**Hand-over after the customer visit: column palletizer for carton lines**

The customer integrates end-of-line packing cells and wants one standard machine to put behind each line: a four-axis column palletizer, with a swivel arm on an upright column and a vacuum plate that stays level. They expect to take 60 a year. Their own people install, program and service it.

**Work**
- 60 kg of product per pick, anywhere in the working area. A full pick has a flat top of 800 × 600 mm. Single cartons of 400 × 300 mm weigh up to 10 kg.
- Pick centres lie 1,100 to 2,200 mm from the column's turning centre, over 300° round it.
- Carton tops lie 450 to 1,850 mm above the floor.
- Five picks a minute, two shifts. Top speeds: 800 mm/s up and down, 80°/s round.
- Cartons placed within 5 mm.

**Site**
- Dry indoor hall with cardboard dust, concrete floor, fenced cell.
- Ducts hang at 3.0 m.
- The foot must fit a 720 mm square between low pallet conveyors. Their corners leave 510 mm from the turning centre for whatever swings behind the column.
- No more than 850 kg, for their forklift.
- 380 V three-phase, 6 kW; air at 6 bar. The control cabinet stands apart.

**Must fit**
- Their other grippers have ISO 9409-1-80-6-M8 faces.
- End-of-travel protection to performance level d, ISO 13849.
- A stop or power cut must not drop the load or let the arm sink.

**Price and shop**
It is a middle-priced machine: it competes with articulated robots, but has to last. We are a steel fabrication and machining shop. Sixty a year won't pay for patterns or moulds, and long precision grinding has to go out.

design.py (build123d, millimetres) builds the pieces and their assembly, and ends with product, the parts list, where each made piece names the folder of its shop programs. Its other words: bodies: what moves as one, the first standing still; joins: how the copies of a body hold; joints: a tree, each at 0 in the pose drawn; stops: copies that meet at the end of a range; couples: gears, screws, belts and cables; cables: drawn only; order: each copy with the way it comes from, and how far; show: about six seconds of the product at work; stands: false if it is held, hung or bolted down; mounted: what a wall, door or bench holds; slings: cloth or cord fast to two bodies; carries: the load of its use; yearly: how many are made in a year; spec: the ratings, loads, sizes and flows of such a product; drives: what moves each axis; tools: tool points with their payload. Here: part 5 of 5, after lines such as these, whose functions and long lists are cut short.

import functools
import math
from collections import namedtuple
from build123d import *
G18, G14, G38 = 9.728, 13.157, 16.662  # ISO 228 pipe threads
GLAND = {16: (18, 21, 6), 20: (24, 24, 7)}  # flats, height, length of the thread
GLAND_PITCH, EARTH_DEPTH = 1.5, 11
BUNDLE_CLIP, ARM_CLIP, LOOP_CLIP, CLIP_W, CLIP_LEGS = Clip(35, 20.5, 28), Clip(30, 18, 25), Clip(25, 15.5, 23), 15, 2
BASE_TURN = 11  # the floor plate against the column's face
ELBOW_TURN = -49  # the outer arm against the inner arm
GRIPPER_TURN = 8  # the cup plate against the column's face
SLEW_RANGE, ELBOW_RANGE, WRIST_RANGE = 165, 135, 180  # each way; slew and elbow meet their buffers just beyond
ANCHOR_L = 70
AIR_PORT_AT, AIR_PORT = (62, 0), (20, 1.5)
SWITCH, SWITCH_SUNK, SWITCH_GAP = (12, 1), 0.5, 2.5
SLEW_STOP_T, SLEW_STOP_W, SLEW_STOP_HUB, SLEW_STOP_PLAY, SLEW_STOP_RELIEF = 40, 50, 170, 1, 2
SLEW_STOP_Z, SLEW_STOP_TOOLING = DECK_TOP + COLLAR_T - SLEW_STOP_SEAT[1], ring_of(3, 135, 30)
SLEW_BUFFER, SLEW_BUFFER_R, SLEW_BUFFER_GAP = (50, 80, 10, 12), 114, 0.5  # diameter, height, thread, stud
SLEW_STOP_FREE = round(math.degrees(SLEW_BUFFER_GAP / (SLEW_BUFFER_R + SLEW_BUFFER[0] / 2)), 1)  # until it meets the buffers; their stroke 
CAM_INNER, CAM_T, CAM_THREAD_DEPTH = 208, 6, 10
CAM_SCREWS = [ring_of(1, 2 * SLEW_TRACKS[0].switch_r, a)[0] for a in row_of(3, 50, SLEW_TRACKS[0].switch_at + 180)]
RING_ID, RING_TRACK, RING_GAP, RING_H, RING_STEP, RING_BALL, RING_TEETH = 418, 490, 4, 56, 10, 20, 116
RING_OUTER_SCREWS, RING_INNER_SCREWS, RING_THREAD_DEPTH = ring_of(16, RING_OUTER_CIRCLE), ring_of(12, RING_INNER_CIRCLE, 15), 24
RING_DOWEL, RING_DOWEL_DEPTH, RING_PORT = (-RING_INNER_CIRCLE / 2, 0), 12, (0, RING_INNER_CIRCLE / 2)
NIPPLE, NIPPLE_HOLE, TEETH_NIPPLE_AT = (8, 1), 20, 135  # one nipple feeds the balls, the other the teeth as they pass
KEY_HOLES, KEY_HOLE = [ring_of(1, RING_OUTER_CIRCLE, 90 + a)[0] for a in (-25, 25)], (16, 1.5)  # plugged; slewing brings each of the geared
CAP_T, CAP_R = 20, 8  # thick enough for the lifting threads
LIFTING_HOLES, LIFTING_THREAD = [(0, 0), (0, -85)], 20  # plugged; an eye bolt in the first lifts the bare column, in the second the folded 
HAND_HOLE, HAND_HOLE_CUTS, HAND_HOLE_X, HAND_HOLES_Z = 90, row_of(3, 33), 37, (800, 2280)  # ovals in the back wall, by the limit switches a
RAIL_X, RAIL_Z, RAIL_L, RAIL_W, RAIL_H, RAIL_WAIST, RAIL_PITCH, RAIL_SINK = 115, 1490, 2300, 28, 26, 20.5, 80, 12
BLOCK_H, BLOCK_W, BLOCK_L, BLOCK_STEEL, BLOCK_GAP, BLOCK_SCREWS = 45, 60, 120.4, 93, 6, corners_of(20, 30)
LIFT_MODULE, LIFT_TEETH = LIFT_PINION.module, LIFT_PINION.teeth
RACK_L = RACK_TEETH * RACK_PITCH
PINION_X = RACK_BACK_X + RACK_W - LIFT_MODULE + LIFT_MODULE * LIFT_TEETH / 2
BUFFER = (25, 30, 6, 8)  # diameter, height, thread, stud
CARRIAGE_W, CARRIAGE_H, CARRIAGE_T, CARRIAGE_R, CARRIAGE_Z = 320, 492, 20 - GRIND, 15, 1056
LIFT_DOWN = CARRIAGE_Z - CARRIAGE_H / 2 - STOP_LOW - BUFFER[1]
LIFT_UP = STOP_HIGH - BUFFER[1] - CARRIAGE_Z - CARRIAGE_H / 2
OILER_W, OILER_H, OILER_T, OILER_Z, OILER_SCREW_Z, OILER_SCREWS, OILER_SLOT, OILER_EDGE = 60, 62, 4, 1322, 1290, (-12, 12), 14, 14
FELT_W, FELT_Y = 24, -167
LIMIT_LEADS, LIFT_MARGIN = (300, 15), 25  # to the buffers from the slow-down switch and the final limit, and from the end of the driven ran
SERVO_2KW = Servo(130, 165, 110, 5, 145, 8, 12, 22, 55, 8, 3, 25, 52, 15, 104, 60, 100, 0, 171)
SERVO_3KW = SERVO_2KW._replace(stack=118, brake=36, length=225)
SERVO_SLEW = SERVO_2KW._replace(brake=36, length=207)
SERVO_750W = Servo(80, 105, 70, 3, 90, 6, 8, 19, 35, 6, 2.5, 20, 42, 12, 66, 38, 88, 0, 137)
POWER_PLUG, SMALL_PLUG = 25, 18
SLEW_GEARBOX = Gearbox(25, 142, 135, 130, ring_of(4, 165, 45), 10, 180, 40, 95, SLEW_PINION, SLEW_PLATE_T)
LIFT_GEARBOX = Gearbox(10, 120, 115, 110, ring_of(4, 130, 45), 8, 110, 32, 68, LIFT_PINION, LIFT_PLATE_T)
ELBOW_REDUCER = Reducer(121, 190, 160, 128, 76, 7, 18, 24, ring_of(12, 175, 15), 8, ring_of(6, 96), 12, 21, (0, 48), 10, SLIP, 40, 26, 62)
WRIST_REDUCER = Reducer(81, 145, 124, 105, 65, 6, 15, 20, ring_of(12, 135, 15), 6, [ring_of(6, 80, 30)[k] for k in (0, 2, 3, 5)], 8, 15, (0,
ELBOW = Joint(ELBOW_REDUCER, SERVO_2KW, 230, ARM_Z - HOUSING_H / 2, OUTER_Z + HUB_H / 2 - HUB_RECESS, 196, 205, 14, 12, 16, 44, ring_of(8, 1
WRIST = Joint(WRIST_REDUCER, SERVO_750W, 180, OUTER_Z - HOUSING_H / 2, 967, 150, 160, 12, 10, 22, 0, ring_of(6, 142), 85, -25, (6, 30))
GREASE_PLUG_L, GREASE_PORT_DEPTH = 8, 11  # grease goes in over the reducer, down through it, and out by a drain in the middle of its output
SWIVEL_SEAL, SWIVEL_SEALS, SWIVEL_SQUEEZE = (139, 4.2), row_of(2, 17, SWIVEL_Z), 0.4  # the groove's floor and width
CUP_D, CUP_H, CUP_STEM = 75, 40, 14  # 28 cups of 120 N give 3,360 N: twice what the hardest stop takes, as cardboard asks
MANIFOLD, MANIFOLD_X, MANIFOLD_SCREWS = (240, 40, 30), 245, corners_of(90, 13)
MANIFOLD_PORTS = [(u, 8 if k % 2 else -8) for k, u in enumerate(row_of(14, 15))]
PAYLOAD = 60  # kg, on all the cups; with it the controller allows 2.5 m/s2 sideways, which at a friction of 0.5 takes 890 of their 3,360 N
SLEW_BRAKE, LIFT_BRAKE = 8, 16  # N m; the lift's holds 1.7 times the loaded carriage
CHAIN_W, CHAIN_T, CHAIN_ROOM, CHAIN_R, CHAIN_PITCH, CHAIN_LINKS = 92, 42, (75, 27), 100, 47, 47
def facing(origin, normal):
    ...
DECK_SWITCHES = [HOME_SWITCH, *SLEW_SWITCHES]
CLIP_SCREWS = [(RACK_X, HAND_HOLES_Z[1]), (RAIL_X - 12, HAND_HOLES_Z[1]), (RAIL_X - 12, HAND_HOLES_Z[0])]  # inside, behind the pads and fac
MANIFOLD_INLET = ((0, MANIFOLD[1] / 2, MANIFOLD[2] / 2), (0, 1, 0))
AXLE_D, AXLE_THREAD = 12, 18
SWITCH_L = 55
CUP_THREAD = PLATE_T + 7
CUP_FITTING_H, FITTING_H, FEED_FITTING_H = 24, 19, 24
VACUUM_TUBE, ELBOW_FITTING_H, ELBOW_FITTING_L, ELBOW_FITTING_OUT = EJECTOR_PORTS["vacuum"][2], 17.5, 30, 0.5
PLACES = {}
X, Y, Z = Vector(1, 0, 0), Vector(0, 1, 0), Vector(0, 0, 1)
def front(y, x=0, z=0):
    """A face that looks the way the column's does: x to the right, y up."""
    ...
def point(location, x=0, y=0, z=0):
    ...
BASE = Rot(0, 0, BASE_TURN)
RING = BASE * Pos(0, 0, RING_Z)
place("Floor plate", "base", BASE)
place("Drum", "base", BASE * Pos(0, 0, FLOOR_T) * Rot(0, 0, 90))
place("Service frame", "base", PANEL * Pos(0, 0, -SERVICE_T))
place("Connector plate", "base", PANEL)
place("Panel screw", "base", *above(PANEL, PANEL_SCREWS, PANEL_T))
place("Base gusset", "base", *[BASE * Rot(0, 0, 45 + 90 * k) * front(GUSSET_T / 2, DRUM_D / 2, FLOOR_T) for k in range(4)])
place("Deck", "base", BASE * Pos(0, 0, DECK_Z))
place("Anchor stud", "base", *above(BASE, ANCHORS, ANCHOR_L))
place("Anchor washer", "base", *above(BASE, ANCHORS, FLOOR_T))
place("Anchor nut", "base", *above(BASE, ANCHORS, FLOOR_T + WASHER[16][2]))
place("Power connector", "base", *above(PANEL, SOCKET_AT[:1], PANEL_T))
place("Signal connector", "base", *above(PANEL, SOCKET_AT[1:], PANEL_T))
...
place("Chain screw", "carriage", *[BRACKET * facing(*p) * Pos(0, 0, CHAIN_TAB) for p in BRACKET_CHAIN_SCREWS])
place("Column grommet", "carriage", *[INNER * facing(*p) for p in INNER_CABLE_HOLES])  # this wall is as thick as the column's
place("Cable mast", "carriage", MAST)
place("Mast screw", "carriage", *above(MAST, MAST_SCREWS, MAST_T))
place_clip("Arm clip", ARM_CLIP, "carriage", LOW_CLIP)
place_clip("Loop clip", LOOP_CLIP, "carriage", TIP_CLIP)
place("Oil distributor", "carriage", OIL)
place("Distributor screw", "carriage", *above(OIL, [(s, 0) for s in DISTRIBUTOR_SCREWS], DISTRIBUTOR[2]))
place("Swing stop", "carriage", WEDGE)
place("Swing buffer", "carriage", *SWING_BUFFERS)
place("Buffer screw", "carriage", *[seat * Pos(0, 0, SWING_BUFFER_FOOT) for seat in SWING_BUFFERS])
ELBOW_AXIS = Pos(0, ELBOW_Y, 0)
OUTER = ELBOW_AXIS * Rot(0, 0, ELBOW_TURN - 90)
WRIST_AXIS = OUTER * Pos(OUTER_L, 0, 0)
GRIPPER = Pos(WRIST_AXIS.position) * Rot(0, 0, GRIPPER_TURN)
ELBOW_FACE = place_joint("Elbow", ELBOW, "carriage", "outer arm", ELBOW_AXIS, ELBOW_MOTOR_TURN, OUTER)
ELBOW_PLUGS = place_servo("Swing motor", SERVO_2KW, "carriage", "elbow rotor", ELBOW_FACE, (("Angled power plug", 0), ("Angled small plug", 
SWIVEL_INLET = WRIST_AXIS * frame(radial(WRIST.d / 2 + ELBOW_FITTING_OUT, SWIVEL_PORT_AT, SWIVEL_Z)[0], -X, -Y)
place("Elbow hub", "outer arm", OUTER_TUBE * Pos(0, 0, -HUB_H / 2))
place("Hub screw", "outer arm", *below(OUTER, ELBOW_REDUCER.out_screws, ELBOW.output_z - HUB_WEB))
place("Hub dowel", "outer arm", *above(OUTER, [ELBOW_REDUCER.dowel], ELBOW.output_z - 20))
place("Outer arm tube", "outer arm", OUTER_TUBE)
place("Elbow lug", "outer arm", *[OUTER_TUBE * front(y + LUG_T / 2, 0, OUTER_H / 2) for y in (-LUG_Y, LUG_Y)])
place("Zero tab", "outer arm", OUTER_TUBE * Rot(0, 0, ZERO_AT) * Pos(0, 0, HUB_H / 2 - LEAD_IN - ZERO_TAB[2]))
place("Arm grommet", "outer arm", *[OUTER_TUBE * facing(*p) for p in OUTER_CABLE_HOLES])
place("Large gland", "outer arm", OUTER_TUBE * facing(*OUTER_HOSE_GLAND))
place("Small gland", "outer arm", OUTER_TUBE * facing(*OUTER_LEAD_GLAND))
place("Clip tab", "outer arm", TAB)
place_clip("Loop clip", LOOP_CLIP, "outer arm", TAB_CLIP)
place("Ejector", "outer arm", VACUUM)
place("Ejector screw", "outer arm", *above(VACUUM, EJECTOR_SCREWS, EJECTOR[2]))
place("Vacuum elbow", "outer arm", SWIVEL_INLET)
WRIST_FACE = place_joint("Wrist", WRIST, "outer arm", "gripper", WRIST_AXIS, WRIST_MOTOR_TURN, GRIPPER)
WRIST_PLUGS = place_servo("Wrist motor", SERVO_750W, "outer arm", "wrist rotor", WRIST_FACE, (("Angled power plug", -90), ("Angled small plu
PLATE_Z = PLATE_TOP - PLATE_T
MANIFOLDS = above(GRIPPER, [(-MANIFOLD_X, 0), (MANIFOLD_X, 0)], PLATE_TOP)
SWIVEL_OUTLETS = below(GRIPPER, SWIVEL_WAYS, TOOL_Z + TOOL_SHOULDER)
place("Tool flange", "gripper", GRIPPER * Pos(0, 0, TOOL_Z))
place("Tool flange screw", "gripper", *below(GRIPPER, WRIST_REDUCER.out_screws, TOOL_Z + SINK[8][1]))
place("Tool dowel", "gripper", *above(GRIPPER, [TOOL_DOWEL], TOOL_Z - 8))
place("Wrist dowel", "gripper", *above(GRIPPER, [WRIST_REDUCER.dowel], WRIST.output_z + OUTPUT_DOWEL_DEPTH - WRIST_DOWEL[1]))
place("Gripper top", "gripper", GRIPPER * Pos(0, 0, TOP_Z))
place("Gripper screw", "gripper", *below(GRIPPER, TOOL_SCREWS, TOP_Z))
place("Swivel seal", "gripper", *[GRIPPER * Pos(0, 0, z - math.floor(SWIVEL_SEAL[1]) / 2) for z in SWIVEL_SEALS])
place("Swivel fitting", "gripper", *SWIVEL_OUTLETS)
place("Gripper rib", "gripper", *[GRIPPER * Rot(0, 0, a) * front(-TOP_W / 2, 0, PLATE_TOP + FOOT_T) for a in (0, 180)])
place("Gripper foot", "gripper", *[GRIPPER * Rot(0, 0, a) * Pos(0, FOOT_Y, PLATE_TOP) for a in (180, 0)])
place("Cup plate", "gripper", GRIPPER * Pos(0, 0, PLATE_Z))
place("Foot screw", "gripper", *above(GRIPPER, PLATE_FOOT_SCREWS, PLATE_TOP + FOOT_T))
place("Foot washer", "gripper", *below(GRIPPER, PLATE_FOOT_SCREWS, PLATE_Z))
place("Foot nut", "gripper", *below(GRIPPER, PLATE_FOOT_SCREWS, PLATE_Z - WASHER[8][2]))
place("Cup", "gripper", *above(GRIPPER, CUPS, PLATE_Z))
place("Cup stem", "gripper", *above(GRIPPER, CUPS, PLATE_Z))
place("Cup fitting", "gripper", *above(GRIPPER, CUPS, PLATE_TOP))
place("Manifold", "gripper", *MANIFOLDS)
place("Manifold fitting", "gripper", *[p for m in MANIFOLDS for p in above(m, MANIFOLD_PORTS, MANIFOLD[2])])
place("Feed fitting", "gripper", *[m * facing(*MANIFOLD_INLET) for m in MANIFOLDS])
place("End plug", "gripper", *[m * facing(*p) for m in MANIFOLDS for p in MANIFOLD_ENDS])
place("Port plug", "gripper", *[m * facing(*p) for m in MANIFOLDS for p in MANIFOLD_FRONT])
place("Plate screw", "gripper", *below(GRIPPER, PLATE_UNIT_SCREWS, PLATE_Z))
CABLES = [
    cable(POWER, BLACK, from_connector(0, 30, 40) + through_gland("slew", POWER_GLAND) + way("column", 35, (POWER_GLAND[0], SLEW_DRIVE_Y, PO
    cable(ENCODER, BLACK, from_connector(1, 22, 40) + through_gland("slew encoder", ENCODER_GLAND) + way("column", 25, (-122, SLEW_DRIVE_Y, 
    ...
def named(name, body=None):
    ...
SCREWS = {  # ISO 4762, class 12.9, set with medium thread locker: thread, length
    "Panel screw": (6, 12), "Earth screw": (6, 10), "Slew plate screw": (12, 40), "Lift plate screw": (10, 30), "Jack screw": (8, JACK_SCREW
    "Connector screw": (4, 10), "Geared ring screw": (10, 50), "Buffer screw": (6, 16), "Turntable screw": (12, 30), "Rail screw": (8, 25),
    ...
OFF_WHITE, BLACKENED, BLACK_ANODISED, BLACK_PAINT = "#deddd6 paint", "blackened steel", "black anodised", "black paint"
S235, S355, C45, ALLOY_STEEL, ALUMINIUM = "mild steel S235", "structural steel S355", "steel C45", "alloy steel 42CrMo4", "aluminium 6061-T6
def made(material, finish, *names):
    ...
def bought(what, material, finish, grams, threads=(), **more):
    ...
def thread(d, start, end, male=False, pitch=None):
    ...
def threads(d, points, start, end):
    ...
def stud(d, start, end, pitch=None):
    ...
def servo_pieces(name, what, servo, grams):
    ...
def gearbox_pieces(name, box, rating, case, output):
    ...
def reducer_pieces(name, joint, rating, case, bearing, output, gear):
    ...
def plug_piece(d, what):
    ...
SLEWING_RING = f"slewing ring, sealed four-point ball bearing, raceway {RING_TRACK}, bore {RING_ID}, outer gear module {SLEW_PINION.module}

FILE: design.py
GUIDE = f"profile rail and carriage 30, long, {RAIL_L} long, two carriages, 47.3 kN"
FELT = f"felt lubricating pinion module {LIFT_MODULE}, {LIFT_TEETH} teeth, on its hollow axle"
CUP = f"bellows suction cup {CUP_D} mm, 1.5 folds, silicone, G1/8 male stem with flow check valve, 120 N"
PIECES = {
    **made(S235, OFF_WHITE, "Floor plate", "Drum", "Service frame", "Connector plate", "Base gusset", "Deck", "Cable post", "Abutment", "Swing stop", "Turntable", "Rim ring", "Rim band", "Jack block",
           "Pinion guard", "Column", "Column cap", "Column cover", "Column gusset", "Rail pad", "Datum pad", "Rack pad", "Stop block", "Carriage plate", "Arm flange", "Inner arm tube", "Arm gusset", "Side gusset",
           "Chain bracket", "Outer arm tube", "Elbow lug", "Zero tab", "Clip tab", "Gripper top", "Gripper rib", "Gripper foot"),

    **made(S355, OFF_WHITE, "Cable guide", "Slew stop", "Slew lug", "Elbow housing", "Elbow hub", "Wrist housing"),
    **made(S235, BLACKENED, "Slew drive plate", "Lift drive plate", "Cable mast"),
    **made(S235, "zinc steel", "Switch dog", "Slew cam", "Oiler bracket"),
    **made(C45, BLACKENED, "End washer", "Tool flange"),
    **made(ALLOY_STEEL, "steel", "Slew pinion", "Lift pinion"),
    **made(ALUMINIUM, BLACK_ANODISED, "Elbow adapter", "Wrist adapter"),
    **made(ALUMINIUM, "anodised aluminium", "Cup plate", "Manifold"),
    **{name: {"bought": f"ISO4762 M{d}x{length}", "finish": BLACKENED} for name, (d, length) in SCREWS.items()},
    **{name: {"bought": what} for name, what in (
        ("Anchor stud", f"ROD M16x{ANCHOR_L}"), ("Anchor washer", "ISO7089 M16"), ("Anchor nut", "ISO4032 M16"), ("Switch nut", "ISO4035 M12x1"), ("Oiler nut", "ISO7040 M10"), ("Jack nut", "ISO4032 M8"),
        ("Foot washer", "ISO7089 M8"), ("Pinion screw", "ISO10642 M10x25"), ("Rack dowel", "ISO2338 8x45"), ("Arm dowel", "ISO2338 10x30"), ("Hub dowel", "ISO2338 10x30"), ("Tool dowel", "ISO2338 8x24"),
        ("Wrist dowel", "ISO2338 8x20"), ("Turntable dowel", "ISO2338 10x20"), ("Block dowel", "ISO2338 8x30"), ("Rail dowel", "ISO2338 8x18"), ("Cam screw", "ISO10642 M5x12"), ("Lifting plug", f"ISO4026 M{LIFTING_THREAD}x{CAP_T}"))},
    "Foot nut": {"bought": "ISO7040 M8", "finish": BLACKENED},
    **{f"{name} washer": {"bought": f"ISO7089 M{SCREWS[f'{name} screw'][0]}", "finish": BLACKENED} for name in ("Slew plate", "Lift plate", "Arm", "Bracket")},
    **servo_pieces("Slew motor", f"AC servo motor, frame 130, 2 kW, 380 V, 9.55 N m at 2000 rpm, 24 V brake of {SLEW_BRAKE} N m, absolute safety encoder, thermal protector", SERVO_SLEW, 7600),
    **servo_pieces("Swing motor", "AC servo motor, frame 130, 2 kW, 380 V, 9.55 N m at 2000 rpm, absolute safety encoder, thermal protector", SERVO_2KW, 7200),
    **servo_pieces("Lift motor", f"AC servo motor, frame 130, 3 kW, 380 V, 14.3 N m at 2000 rpm, 24 V brake of {LIFT_BRAKE} N m, absolute safety encoder, thermal protector", SERVO_3KW, 9600),
    **servo_pieces("Wrist motor", "AC servo motor, frame 80, 750 W, 380 V, 2.39 N m at 3000 rpm, absolute encoder, thermal protector", SERVO_750W, 2700),
    **gearbox_pieces("Slew", SLEW_GEARBOX, "650 N m, taper roller bearings for 14 kN, 5 arcmin", 9000, 7500),
    **gearbox_pieces("Lift", LIFT_GEARBOX, "260 N m, 420 N m peak", 4600, 2000),
    **reducer_pieces("Elbow", ELBOW, 600, 3000, 400, 5800, 850),
    **reducer_pieces("Wrist", WRIST, 167, 1500, 120, 3000, 230),
    "Geared ring": bought(SLEWING_RING, "alloy steel", "steel", 27000),
    "Inner ring": bought(SLEWING_RING, "alloy steel", "steel", 15000, threads(12, RING_INNER_SCREWS, RING_H, RING_H - RING_THREAD_DEPTH)
                         + threads(5, CAM_SCREWS, RING_STEP, RING_STEP + CAM_THREAD_DEPTH) + [thread(NIPPLE[0], (*RING_PORT, RING_H), (*RING_PORT, RING_H - 8), pitch=NIPPLE[1])]),
    "Grease nipple": bought("grease nipple M8x1, DIN 71412 A, straight", "steel", "zinc steel", 4.4, stud(NIPPLE[0], 0, -5.5, NIPPLE[1])),
    "Grease plug": bought("taper screw plug DIN906 R1/8, steel, hexagon socket 5", "steel", BLACKENED, 3.6, stud(G18, 0, -GREASE_PLUG_L)),
    "Drain plug": bought("screw plug DIN908 G1/8, steel, with sealing ring, hexagon socket 5", "steel", "zinc steel", 7, stud(G18, 0, -8)),
    "Key hole plug": bought("screw plug DIN908 M16x1.5, steel, hexagon socket 8", "steel", "zinc steel", 22, stud(KEY_HOLE[0], 0, -12, KEY_HOLE[1])),
    "Rail": bought(GUIDE, "bearing steel", "#77716f steel", 10300),
    "Guide block": bought(GUIDE, "bearing steel", "ground steel", 1160, threads(8, BLOCK_SCREWS, BLOCK_H, BLOCK_H - 10)),
    "Rack": bought(f"gear rack module {LIFT_MODULE}, 29 x 29, induction hardened, {RACK_L:.0f} long", C45, BLACKENED, 13100),  # cut to order from a 3 m length
    "Felt pinion": bought(FELT, "felt", "#e3cdb4 felt", 30),
    "Oiler axle": bought(FELT, "steel", "zinc steel", 110, stud(10, 0, AXLE_THREAD)),
    "Oil distributor": bought("oil distributor, five metered outlets for 4 mm tube", "brass", "brass", 260),
    "Lift buffer": bought("polyurethane buffer 25 x 30, M6 stud", "polyurethane rubber", "#d9d39b rubber", 25, stud(BUFFER[2], 0, -BUFFER[3])),
    "Slew buffer": bought("polyurethane buffer 50 x 80, 95 Shore A, M10 stud", "polyurethane rubber", "#d9d39b rubber", 215, stud(SLEW_BUFFER[2], 0, -SLEW_BUFFER[3])),
    "Swing buffer": bought("polyurethane block buffer 50 x 28 x 50, 95 Shore A, on a steel foot, for M6", "polyurethane rubber", "#d9d39b rubber", 120),
    "Stop circlip": bought("shaft circlip DIN 471 80 x 2.5, groove 76.5 x 2.65", "spring steel", "blackened spring steel", 28),
    **{name: bought(f"long-legged P-clip {clip.d} mm, rubber-lined steel, M6", "steel", "black rubber", grams) for name, clip, grams in (("Bundle clip", BUNDLE_CLIP, 24), ("Arm clip", ARM_CLIP, 21), ("Loop clip", LOOP_CLIP, 18))},
    "Cable chain": bought(f"cable chain 25 x 75, bend radius {CHAIN_R}, {CHAIN_LINKS} links, with end brackets and strain relief combs", "PA6-GF30", "black plastic", 3300),
    "Column grommet": bought("rubber grommet for a 50 mm hole, 8 mm panel", "rubber", "black rubber", 11, flexible=True),
    "Arm grommet": bought("rubber grommet for a 50 mm hole, 6 mm panel", "rubber", "black rubber", 10, flexible=True),
    "Large gland": bought("brass cable gland M20 x 1.5, cable 7 to 13 mm, IP68", "brass", "nickel", 47, stud(20, 0, -GLAND[20][2], GLAND_PITCH)),
    "Small gland": bought("brass cable gland M16 x 1.5, cable 5 to 9 mm, IP68", "brass", "nickel", 26, stud(16, 0, -GLAND[16][2], GLAND_PITCH)),
    "Earth lug": bought("bare ring terminal 6 mm2, M6", "copper, tinned", "tin", 2.1),
    "Power connector": bought("heavy-duty connector 16B, bulkhead, modular, 12 pins and earth, 690 V, 40 A", "aluminium", "grey paint", 240),
    "Signal connector": bought("heavy-duty connector 16B, bulkhead, 72 pins and earth, 250 V, 10 A", "aluminium", "grey paint", 240),
    "Air port": bought("push-in bulkhead union M20 x 1.5, 10 mm tube, 10 bar", "brass", "nickel", 55, stud(AIR_PORT[0], 0, -22, AIR_PORT[1])),
    "Proximity switch": bought("inductive proximity switch M12, 24 V, PNP, normally open, 4 mm, with M8 plug", "brass", "nickel", 25, stud(SWITCH[0], 0, 5 - SWITCH_L, SWITCH[1])),
    "Safety proximity switch": bought("inductive safety proximity switch M12, 24 V, normally closed, two self-testing PNP outputs, PL d, 4 mm, with M8 plug", "brass", "nickel", 25,
                                      stud(SWITCH[0], 0, 5 - SWITCH_L, SWITCH[1])),
    "Angled power plug": plug_piece(POWER_PLUG, "motor power plug, angled, 4 + 2 pins, 500 V, 30 A"),
    "Straight power plug": plug_piece(POWER_PLUG, "motor power plug, straight, 4 + 2 pins, 500 V, 30 A"),
    "Angled small plug": plug_piece(SMALL_PLUG, "encoder plug, angled, 9 pins, 60 V, 3 A"),
    "Straight small plug": plug_piece(SMALL_PLUG, "encoder plug, straight, 9 pins, 60 V, 3 A"),
    "Cup": bought(CUP, "silicone rubber", "#ebe6de rubber", 27, flexible=True),
    "Cup stem": bought(CUP, "brass", "nickel", 24, stud(G18, 0, CUP_THREAD)),
    "Cup fitting": bought("push-in pneumatic fitting G1/8 female, 6 mm tube, straight, 10 bar", "brass", "nickel", 14, threads(G18, [(0, 0)], 0, 8.5)),
    "Manifold fitting": bought("push-in pneumatic fitting G1/8, 6 mm tube, straight, 10 bar", "brass", "nickel", 10, stud(G18, 0, -6)),
    "Feed fitting": bought("push-in pneumatic fitting G1/4, 10 mm tube, straight, 10 bar", "brass", "nickel", 20, stud(G14, 0, -7)),
    "End plug": bought("screw plug G3/8 with sealing ring, hexagon socket 8", "brass", "nickel", 20, stud(G38, 0, -9)),
    "Port plug": bought("screw plug G1/8 with sealing ring, hexagon socket 5", "brass", "nickel", 7, stud(G18, 0, -7)),
    "Ejector": bought("vacuum ejector 190 L/min with suction valve normally open and blow-off valve normally closed, 24 V, check valve, filter, silencer and vacuum switch", "aluminium", "dark grey plastic", 520),
    "Vacuum elbow": bought("push-in pneumatic fitting R1/4, 12 mm tube, elbow, 10 bar", "brass and plastic", "black plastic", 27, stud(G14, 0, -7)),
    "Swivel fitting": bought("push-in pneumatic fitting G1/8, 10 mm tube, straight, 10 bar", "brass", "nickel", 18, stud(G18, 0, -6)),
    "Swivel seal": bought(f"rotary piston seal {WRIST.room} x {SWIVEL_SEAL[0]} x {SWIVEL_SEAL[1]}, PTFE slipper on nbr, double acting", "rubber and PTFE", "black rubber", 14),
}

BODIES = {body: [copy for name in PLACES for copy in named(name, body)] for body in (
    "base", "slew stop", "column", "slew pinion", "slew rotor", "carriage", "lift pinion", "lift rotor", "felt pinion", "elbow rotor", "outer arm", "wrist rotor", "gripper")}


def joined(how, *pairs):
    """Each copy of the first piece to each of the second; a name with a number is that copy alone."""
    each = lambda name: named(name) if name in PLACES else [name]
    return [[a, b, how] for first, second in pairs for a in each(first) for b in each(second)]


JOINS = [
    # MAG fillet welds; the pads are stitched, the cable guide is welded under the loose deck, and the slew lug all round, outward in its bevel
    *joined("weld", ("Drum", "Floor plate"), ("Service frame", "Floor plate"), ("Service frame", "Drum"), ("Base gusset", "Floor plate"), ("Base gusset", "Drum"), ("Deck", "Drum"), ("Deck", "Service frame"),
            ("Cable post", "Floor plate"), ("Cable guide", "Deck"), ("Abutment", "Deck"), ("Jack block", "Turntable"), ("Swing stop", "Inner arm tube"), ("Zero tab", "Elbow hub"),
            ("Column", "Turntable"), ("Column gusset", "Turntable"), ("Column gusset", "Column"), ("Column cap", "Column"), ("Rail pad", "Column"), ("Datum pad", "Column"), ("Rack pad", "Column"),
            ("Slew lug", "Turntable"), ("Rim ring", "Turntable"), ("Rim band", "Rim ring"),
            ("Inner arm tube", "Arm flange"), ("Arm gusset", "Arm flange"), ("Arm gusset", "Inner arm tube"), ("Side gusset", "Arm flange"), ("Side gusset", "Inner arm tube"), ("Elbow housing", "Inner arm tube"),
            ("Elbow hub", "Outer arm tube"), ("Wrist housing", "Outer arm tube"), ("Elbow lug", "Outer arm tube"), ("Clip tab", "Outer arm tube"),
            ("Gripper rib", "Gripper top"), ("Gripper rib-1", "Gripper foot-1"), ("Gripper rib-2", "Gripper foot-2")),
    *joined("press", ("Turntable dowel", "Inner ring"), ("Wrist dowel", "Wrist reducer output"), ("Block dowel", "Carriage plate"), ("Rail dowel", "Datum pad"), ("Rack dowel", "Rack pad"),
            ("Arm dowel", "Carriage plate"), ("Hub dowel", "Elbow hub"), ("Tool dowel", "Tool flange"), ("Elbow shaft seal", "Elbow adapter"), ("Wrist shaft seal", "Wrist adapter")),
    *joined("snap", ("Stop circlip", "Cable guide")),
    # the O-rings are only stretched on to the floors of their grooves, and squeezed by the bore
    *joined("press", *[(f"{name} O ring-{k}", f"{name} {on}") for name in ("Elbow", "Wrist") for k, on in ((1, "reducer case"), (2, "adapter"))], ("Swivel seal", "Tool flange")),
]


def hinge(name, on, moves, location, **more):
    return {"name": name, "type": "hinge", "on": on, "moves": moves, "at": list(location.position), "axis": list(location.z_axis.direction), **more}


def each_way(limit, drawn):
    return [-limit - drawn, limit - drawn]


WRIST_TURN = GRIPPER_TURN - ELBOW_TURN - 90
JOINTS = [
    hinge("slew", "base", "column", RING * Pos(0, 0, RING_H / 2), range=each_way(SLEW_RANGE, -BASE_TURN)),
    hinge("slew stop", "base", "slew stop", BASE * Pos(0, 0, SLEW_STOP_Z + SLEW_STOP_T / 2), range=each_way(SLEW_STOP_FREE, 0)),
    hinge("slew pinion", "column", "slew pinion", SLEW_FACE),
    hinge("slew rotor", "column", "slew rotor", SLEW_FACE * Pos(0, 0, SLEW_GEARBOX.length)),
    {"name": "lift", "type": "slide", "on": "column", "moves": "carriage", "at": [0, RAIL_SEAT - RAIL_H, CARRIAGE_Z], "axis": [0, 0, 1], "range": [LIFT_MARGIN - LIFT_DOWN, LIFT_UP - LIFT_MARGIN]},
    hinge("lift pinion", "carriage", "lift pinion", LIFT_FACE),
    hinge("lift rotor", "carriage", "lift rotor", LIFT_FACE * Pos(0, 0, LIFT_GEARBOX.length)),
    hinge("felt pinion", "carriage", "felt pinion", front(FELT_Y - FELT_W / 2, PINION_X, OILER_Z)),
    hinge("elbow", "carriage", "outer arm", ELBOW_AXIS * Pos(0, 0, ELBOW.output_z), range=each_way(ELBOW_RANGE, ELBOW_TURN)),
    hinge("elbow rotor", "carriage", "elbow rotor", ELBOW_FACE),
    hinge("wrist", "outer arm", "gripper", WRIST_AXIS * Pos(0, 0, WRIST.output_z), range=each_way(WRIST_RANGE, WRIST_TURN)),
    hinge("wrist rotor", "outer arm", "wrist rotor", WRIST_FACE),
]
COUPLES = [
    {"follows": "slew pinion", "drive": "slew", "ratio": SLEW_RATIO, "between": ["Slew pinion-1", "Geared ring-1"]},
    {"follows": "slew rotor", "drive": "slew pinion", "ratio": SLEW_GEARBOX.ratio, "between": ["Slew gearbox input-1", "Slew gearbox output-1"], "unit": True},
    {"follows": "lift pinion", "drive": "lift", "ratio": DEGREES_A_MM, "between": ["Lift pinion-1", "Rack-1"]},
    {"follows": "lift rotor", "drive": "lift pinion", "ratio": LIFT_GEARBOX.ratio, "between": ["Lift gearbox input-1", "Lift gearbox output-1"], "unit": True},
    {"follows": "felt pinion", "drive": "lift", "ratio": DEGREES_A_MM, "between": ["Felt pinion-1", "Rack-1"]},
    {"follows": "elbow rotor", "drive": "elbow", "ratio": ELBOW_REDUCER.ratio, "between": ["Elbow input gear-1", "Elbow reducer output-1"], "unit": True},
    {"follows": "wrist rotor", "drive": "wrist", "ratio": WRIST_REDUCER.ratio, "between": ["Wrist input gear-1", "Wrist reducer output-1"], "unit": True},
]
DRIVES = [
    {"joint": "slew", "by": ["Slew motor stator-1", "Slew motor rotor-1"], "rated": 1380, "peak": 3000, "speed": 80, "brake": True},  # 9.55 N m x 161 x 0.9; 2,150 of 3,000 rpm
    {"joint": "lift", "by": ["Lift motor stator-1", "Lift motor rotor-1"], "rated": 4100, "peak": 10000, "speed": 800, "brake": True},  # 14.3 N m x 10 x 0.95 on a radius of 33; 2,315 of 3,000 rpm
    {"joint": "elbow", "by": ["Swing motor stator-1", "Swing motor rotor-1"], "rated": 600, "peak": 1500, "speed": 99, "brake": False},  # the reducer's ratings
    {"joint": "wrist", "by": ["Wrist motor stator-1", "Wrist motor rotor-1"], "rated": 150, "peak": 410, "speed": 180, "brake": False},  # 2.39 N m x 81 x 0.8
]


def put(name, body=None, travel=80, sign=1, toward=None):
    """The copies of a piece, each along its own Z or from the way given; those that come the same way share a step."""
    steps = {}
    for k, (on, location) in enumerate(PLACES[name], 1):
        if body in (None, on):
            direction = Vector(toward) if toward else location.z_axis.direction * sign
            steps.setdefault(tuple(round(v, 6) + 0.0 for v in direction), []).append(f"{name}-{k}")
    return [{"put": copies, "from": list(direction), "travel": travel} for direction, copies in steps.items()]


def fit(copies, toward, travel):
    return [{"put": copies, "from": list(toward), "travel": travel}]


def first(*copies):
    return [{"put": list(copies)}]


def group(name, *steps):
    return [{"group": name, "steps": sum(steps, [])}]


def unit(name, body, *others):
    """All parts of a bought unit."""
    return [copy for piece in PLACES if piece.startswith(name) and not piece.endswith("screw") for on in (body, *others) for copy in named(piece, on)]


def drive_steps(name, motor, body, out, plugs):
    axis = name.lower()
    return group(f"{axis} drive", first(*unit(f"{name} gearbox", body, f"{axis} pinion", f"{axis} rotor")), put(f"{name} drive plate", travel=120, sign=-1), put(f"{name} gearbox screw"),
                 put(f"{name} pinion", sign=-1), put("End washer", f"{axis} pinion"), put("Pinion screw", f"{axis} pinion")) + [
        *fit([f"@{axis} drive"], out, 120), *put(f"{name} plate washer", travel=220), *put(f"{name} plate screw", travel=220),
        *fit(unit(motor, body, f"{axis} rotor"), out, 90), *put(f"{motor} screw", body, 260), *[s for p in plugs for s in put(p, body)]]


def joint_steps(name, motor, body, link, *on_bench):
    """on_bench: what goes into the reducer while it is loose."""
    rotor = f"{name.lower()} rotor"
    return [*group(f"{name} reducer", first(*unit(f"{name} reducer", body, link)), *on_bench, fit([f"{name} O ring-1"], Z, 160), put("Drain plug", link)), *fit([f"@{name} reducer"], -Z, 220), *put(f"{name} reducer screw"),
            *group(f"{name} adapter", first(f"{name} adapter-1"), put(f"{name} shaft seal", sign=-1), fit([f"{name} O ring-2"], -Z, 40)), *fit([f"@{name} adapter"], Z, 100), *put(f"{name} adapter screw"), *put("Grease plug", body, 30),
            *group(f"{name} motor", first(*unit(motor, body, rotor)), put(f"{name} input gear", sign=-1), put(f"{name} draw screw", travel=140)),
            *fit([f"@{name} motor"], Z, 200), *put(f"{motor} screw", body, 220), *[s for p in ANGLED for s in put(p, body)]]


def through_service_opening(copies, points, down):
    """Each from under its place in the deck, past the post and out at the back."""
    return [{"put": [copy], "path": [[0, 0, -down], list(point(BASE, 60 - x)), list(point(BASE, 0, 500))]} for copy, (x, y) in zip(copies, points)]


ANGLED, STRAIGHT = ("Angled power plug", "Angled small plug"), ("Straight power plug", "Straight small plug")
ALONG_OUTER = OUTER.x_axis.direction
ORDER = [
    *first("Floor plate-1"), *put("Cable post"), *put("Drum", travel=200), *put("Service frame", toward=Z, travel=200),
    *group("deck", first("Deck-1"), put("Cable guide"), put("Abutment")), *fit(["@deck"], Z, 80), *put("Base gusset", toward=Z, travel=220),
    *put("Anchor stud"), *put("Anchor washer"), *put("Anchor nut"), *put("Earth lug", "base", 220), *put("Earth screw", "base", 220), *put("Bundle clip", "base", 360), *put("Clip screw", "base", 360),
    *put("Proximity switch"), *put("Safety proximity switch", "base"), *through_service_opening(named("Switch nut", "base"), DECK_SWITCHES, 80),
    *[{"put": [copy], "path": [list(20 * seat.z_axis.direction), [0, 0, 80]]} for copy, (body, seat) in zip(named("Slew buffer"), PLACES["Slew buffer"])], *put("Slew stop"), *put("Stop circlip"),
    *put("Connector plate"), *put("Panel screw"), *put("Power connector"), *put("Signal connector"), *put("Connector screw"), *put("Air port"),
    *group("slewing ring", first("Geared ring-1", "Inner ring-1"), put("Turntable dowel"), put("Slew cam", sign=-1), put("Cam screw")), *fit(["@slewing ring"], Z, 100), *put("Geared ring screw"),
    *group("column", first("Turntable-1"), put("Slew lug", toward=-Z), put("Jack block"), put("Column"), put("Column gusset", toward=Z, travel=2500), put("Column cap"), put("Rail pad", travel=200), put("Datum pad", travel=200),
           put("Rack pad", travel=200), put("Rim ring", toward=-Z), put("Rim band", toward=-Z, travel=160)),
    *fit(["@column"], Z, 200), *put("Turntable screw"), *put("Key hole plug"), *put("Grease nipple"), *put("Lifting plug"), *put("Column grommet", "column", 120), *put("Safety proximity switch", "column"), *put("Switch nut", "column"),
    *[{"put": [copy], "path": [[HAND_HOLE_X - x, 0, 0], [0, 300, 0]]} for copy, (x, z) in zip(named("Bundle clip", "column"), CLIP_SCREWS)], *put("Clip screw", "column", 300), *put("Column cover"), *put("Cover screw"),
    *put("Large gland", "column", 25), *put("Small gland", "column", 25), *put("Earth lug", "column"), *put("Earth screw", "column"),
    *drive_steps("Slew", "Slew motor", "column", Z, ANGLED),
    *group("jack", first("Jack screw-1"), put("Jack nut", sign=-1)), *fit(["@jack"], Y, 60), *put("Pinion guard", toward=Y, travel=200), *put("Guard screw"),
    *put("Rail dowel"), *put("Rail"), *put("Rail screw"), *put("Rack"), *put("Rack screw"), *put("Rack dowel"),
    *fit(named("Guide block")[:2], Z, 1950), *fit(named("Guide block")[2:], Z, 1550),
    *put("Stop block", "column"), *put("Stop screw", "column"), *put("Lift buffer", travel=30),
    *group("carriage", first("Carriage plate-1"), put("Stop block", "carriage"), put("Stop screw", "carriage"), put("Arm dowel"), put("Block dowel", sign=-1)), *fit(["@carriage"], -Y, 120), *put("Block screw"), *put("Switch dog"), *put("Dog screw"),
    *group("oiler", first("Oiler axle-1", "Felt pinion-1"), put("Oiler bracket"), put("Oiler nut")),
    {"put": ["@oiler"], "path": [[12, 0, 0], [0, 0, 80], [0, -120, 0]]}, *put("Oiler screw"),
    *group("inner arm", first("Arm flange-1"), put("Inner arm tube", toward=-Y), put("Elbow housing", toward=-Y), fit(named("Arm gusset")[:2], Z, 100), fit(named("Arm gusset")[2:], -Z, 100),
           fit(["Side gusset-1"], X, 100), fit(["Side gusset-2"], -X, 100), put("Column grommet", "carriage"), put("Swing stop"), put("Swing buffer"), put("Buffer screw"),
           put("Oil distributor"), put("Distributor screw")),
    *fit(["@inner arm"], -Y, 450), *put("Arm washer"), *put("Arm screw"), *put("Chain bracket", travel=250), *put("Bracket washer"), *put("Bracket screw"),
    *drive_steps("Lift", "Lift motor", "carriage", -Y, STRAIGHT),
    *joint_steps("Elbow", "Swing motor", "carriage", "outer arm"),
    *put("Cable mast", travel=260), *put("Mast screw"), *put("Arm clip"), *put("Loop clip", "carriage"), *put("Clip screw", "carriage"),
    *group("outer arm", first("Outer arm tube-1"), put("Elbow hub", toward=-ALONG_OUTER), put("Wrist housing", toward=ALONG_OUTER), put("Clip tab", toward=Z), put("Elbow lug", toward=Z), put("Zero tab"),
           put("Arm grommet", "outer arm"), put("Large gland", "outer arm"), put("Small gland", "outer arm"), put("Ejector"), put("Ejector screw"), put("Vacuum elbow"), put("Hub dowel")),
    *fit(["@outer arm"], -Z, 100), *put("Hub screw", travel=160), *put("Loop clip", "outer arm", toward=Z), *put("Clip screw", "outer arm"),

    *joint_steps("Wrist", "Wrist motor", "outer arm", "gripper", put("Wrist dowel", sign=-1)),
    *group("tool flange", first("Tool flange-1"), put("Tool dowel", sign=-1), fit(["Swivel seal-1"], -Z, 60), fit(["Swivel seal-2"], Z, 40), put("Swivel fitting")),
    *fit(["@tool flange"], -Z, 80), *put("Tool flange screw"),
    *group("gripper frame", first("Gripper top-1"), put("Gripper rib"), put("Gripper foot", sign=-1)),
    *group("gripper", first("Cup plate-1"), fit(named("Cup stem"), -Z, 60), put("Cup fitting"), put("Manifold"), put("Plate screw"), put("Manifold fitting"),
           put("Feed fitting", travel=30), put("End plug", travel=40), put("Port plug", travel=25), fit(["@gripper frame"], Z, 120), put("Foot screw"), put("Foot washer"), put("Foot nut")),
    *fit(["@gripper"], -Z, 100), *put("Gripper screw", travel=180), *fit(named("Cup"), -Z, 60),  # the middle cups' lips reach over the screws
    *put("Cable chain", toward=Z, travel=2100), *put("Chain screw"),
]

product = {
    "name": "Swivel arm column palletizer",
    "yearly": 60,
    "pieces": PIECES,
    "bodies": BODIES,
    "joins": JOINS,
    "joints": JOINTS,
    "stops": [{"joint": "lift", "at": -LIFT_DOWN, "between": ["Stop block-5", "Lift buffer-1"]}, {"joint": "lift", "at": LIFT_UP, "between": ["Stop block-8", "Lift buffer-3"]},
              {"joint": "slew stop", "at": -SLEW_STOP_FREE, "between": ["Slew stop-1", "Slew buffer-1"]}, {"joint": "slew stop", "at": SLEW_STOP_FREE, "between": ["Slew stop-1", "Slew buffer-2"]}],
    "couples": COUPLES,
    "drives": DRIVES,
    "tools": [{"on": "Cup plate-1", "at": list(point(GRIPPER, z=PLATE_Z - CUP_STEM - CUP_H)), "payload_kg": PAYLOAD}],
    "slings": [["Cable chain-1", "column", "carriage"]],
    "cables": CABLES,
    "order": ORDER,
    "show": [
        {"move": {"lift": -300}, "seconds": 0.8},
        {"move": {"lift": 100}, "seconds": 1},
        {"move": {"slew": 75, "elbow": -50, "wrist": 185, "lift": 600}, "seconds": 2.6},
        {"move": {"lift": 350}, "seconds": 0.8},
        {"move": {"lift": 500}, "seconds": 0.5},
        {"move": {"slew": 0, "elbow": 0, "wrist": 0, "lift": 0}, "seconds": 1.7},
    ],
    "stands": False,
    "mounted": ["Floor plate-1", *named("Anchor stud")],  # the studs are bonded into the concrete
    "carries": [{"on": ["Cup plate-1"], "newtons": round(9.81 * PAYLOAD)}],
    "spec": {
        "grams": 730000,
        "volts": 380, "watts": 6000,
        "mates": [["Tool flange-1", "PCD 80"], ["Manifold-1", "G1/8"]],
        "flows": [{"of": "air", "bar": 0.8, "bore": 4, "in": list(point(m, *MANIFOLD_PORTS[0], MANIFOLD[2] + FITTING_H - 2)),  # 0.8 bar of vacuum, not of pressure
                   "out": list(point(m * facing(*MANIFOLD_INLET), z=FEED_FITTING_H - 2))} for m in MANIFOLDS]
        + [{"of": "air", "bar": 0.8, "bore": 6, "in": list(point(outlet, z=FEED_FITTING_H - 2)), "out": list(point(SWIVEL_INLET, ELBOW_FITTING_L - 2, 0, ELBOW_FITTING_H))} for outlet in SWIVEL_OUTLETS],
    },
}
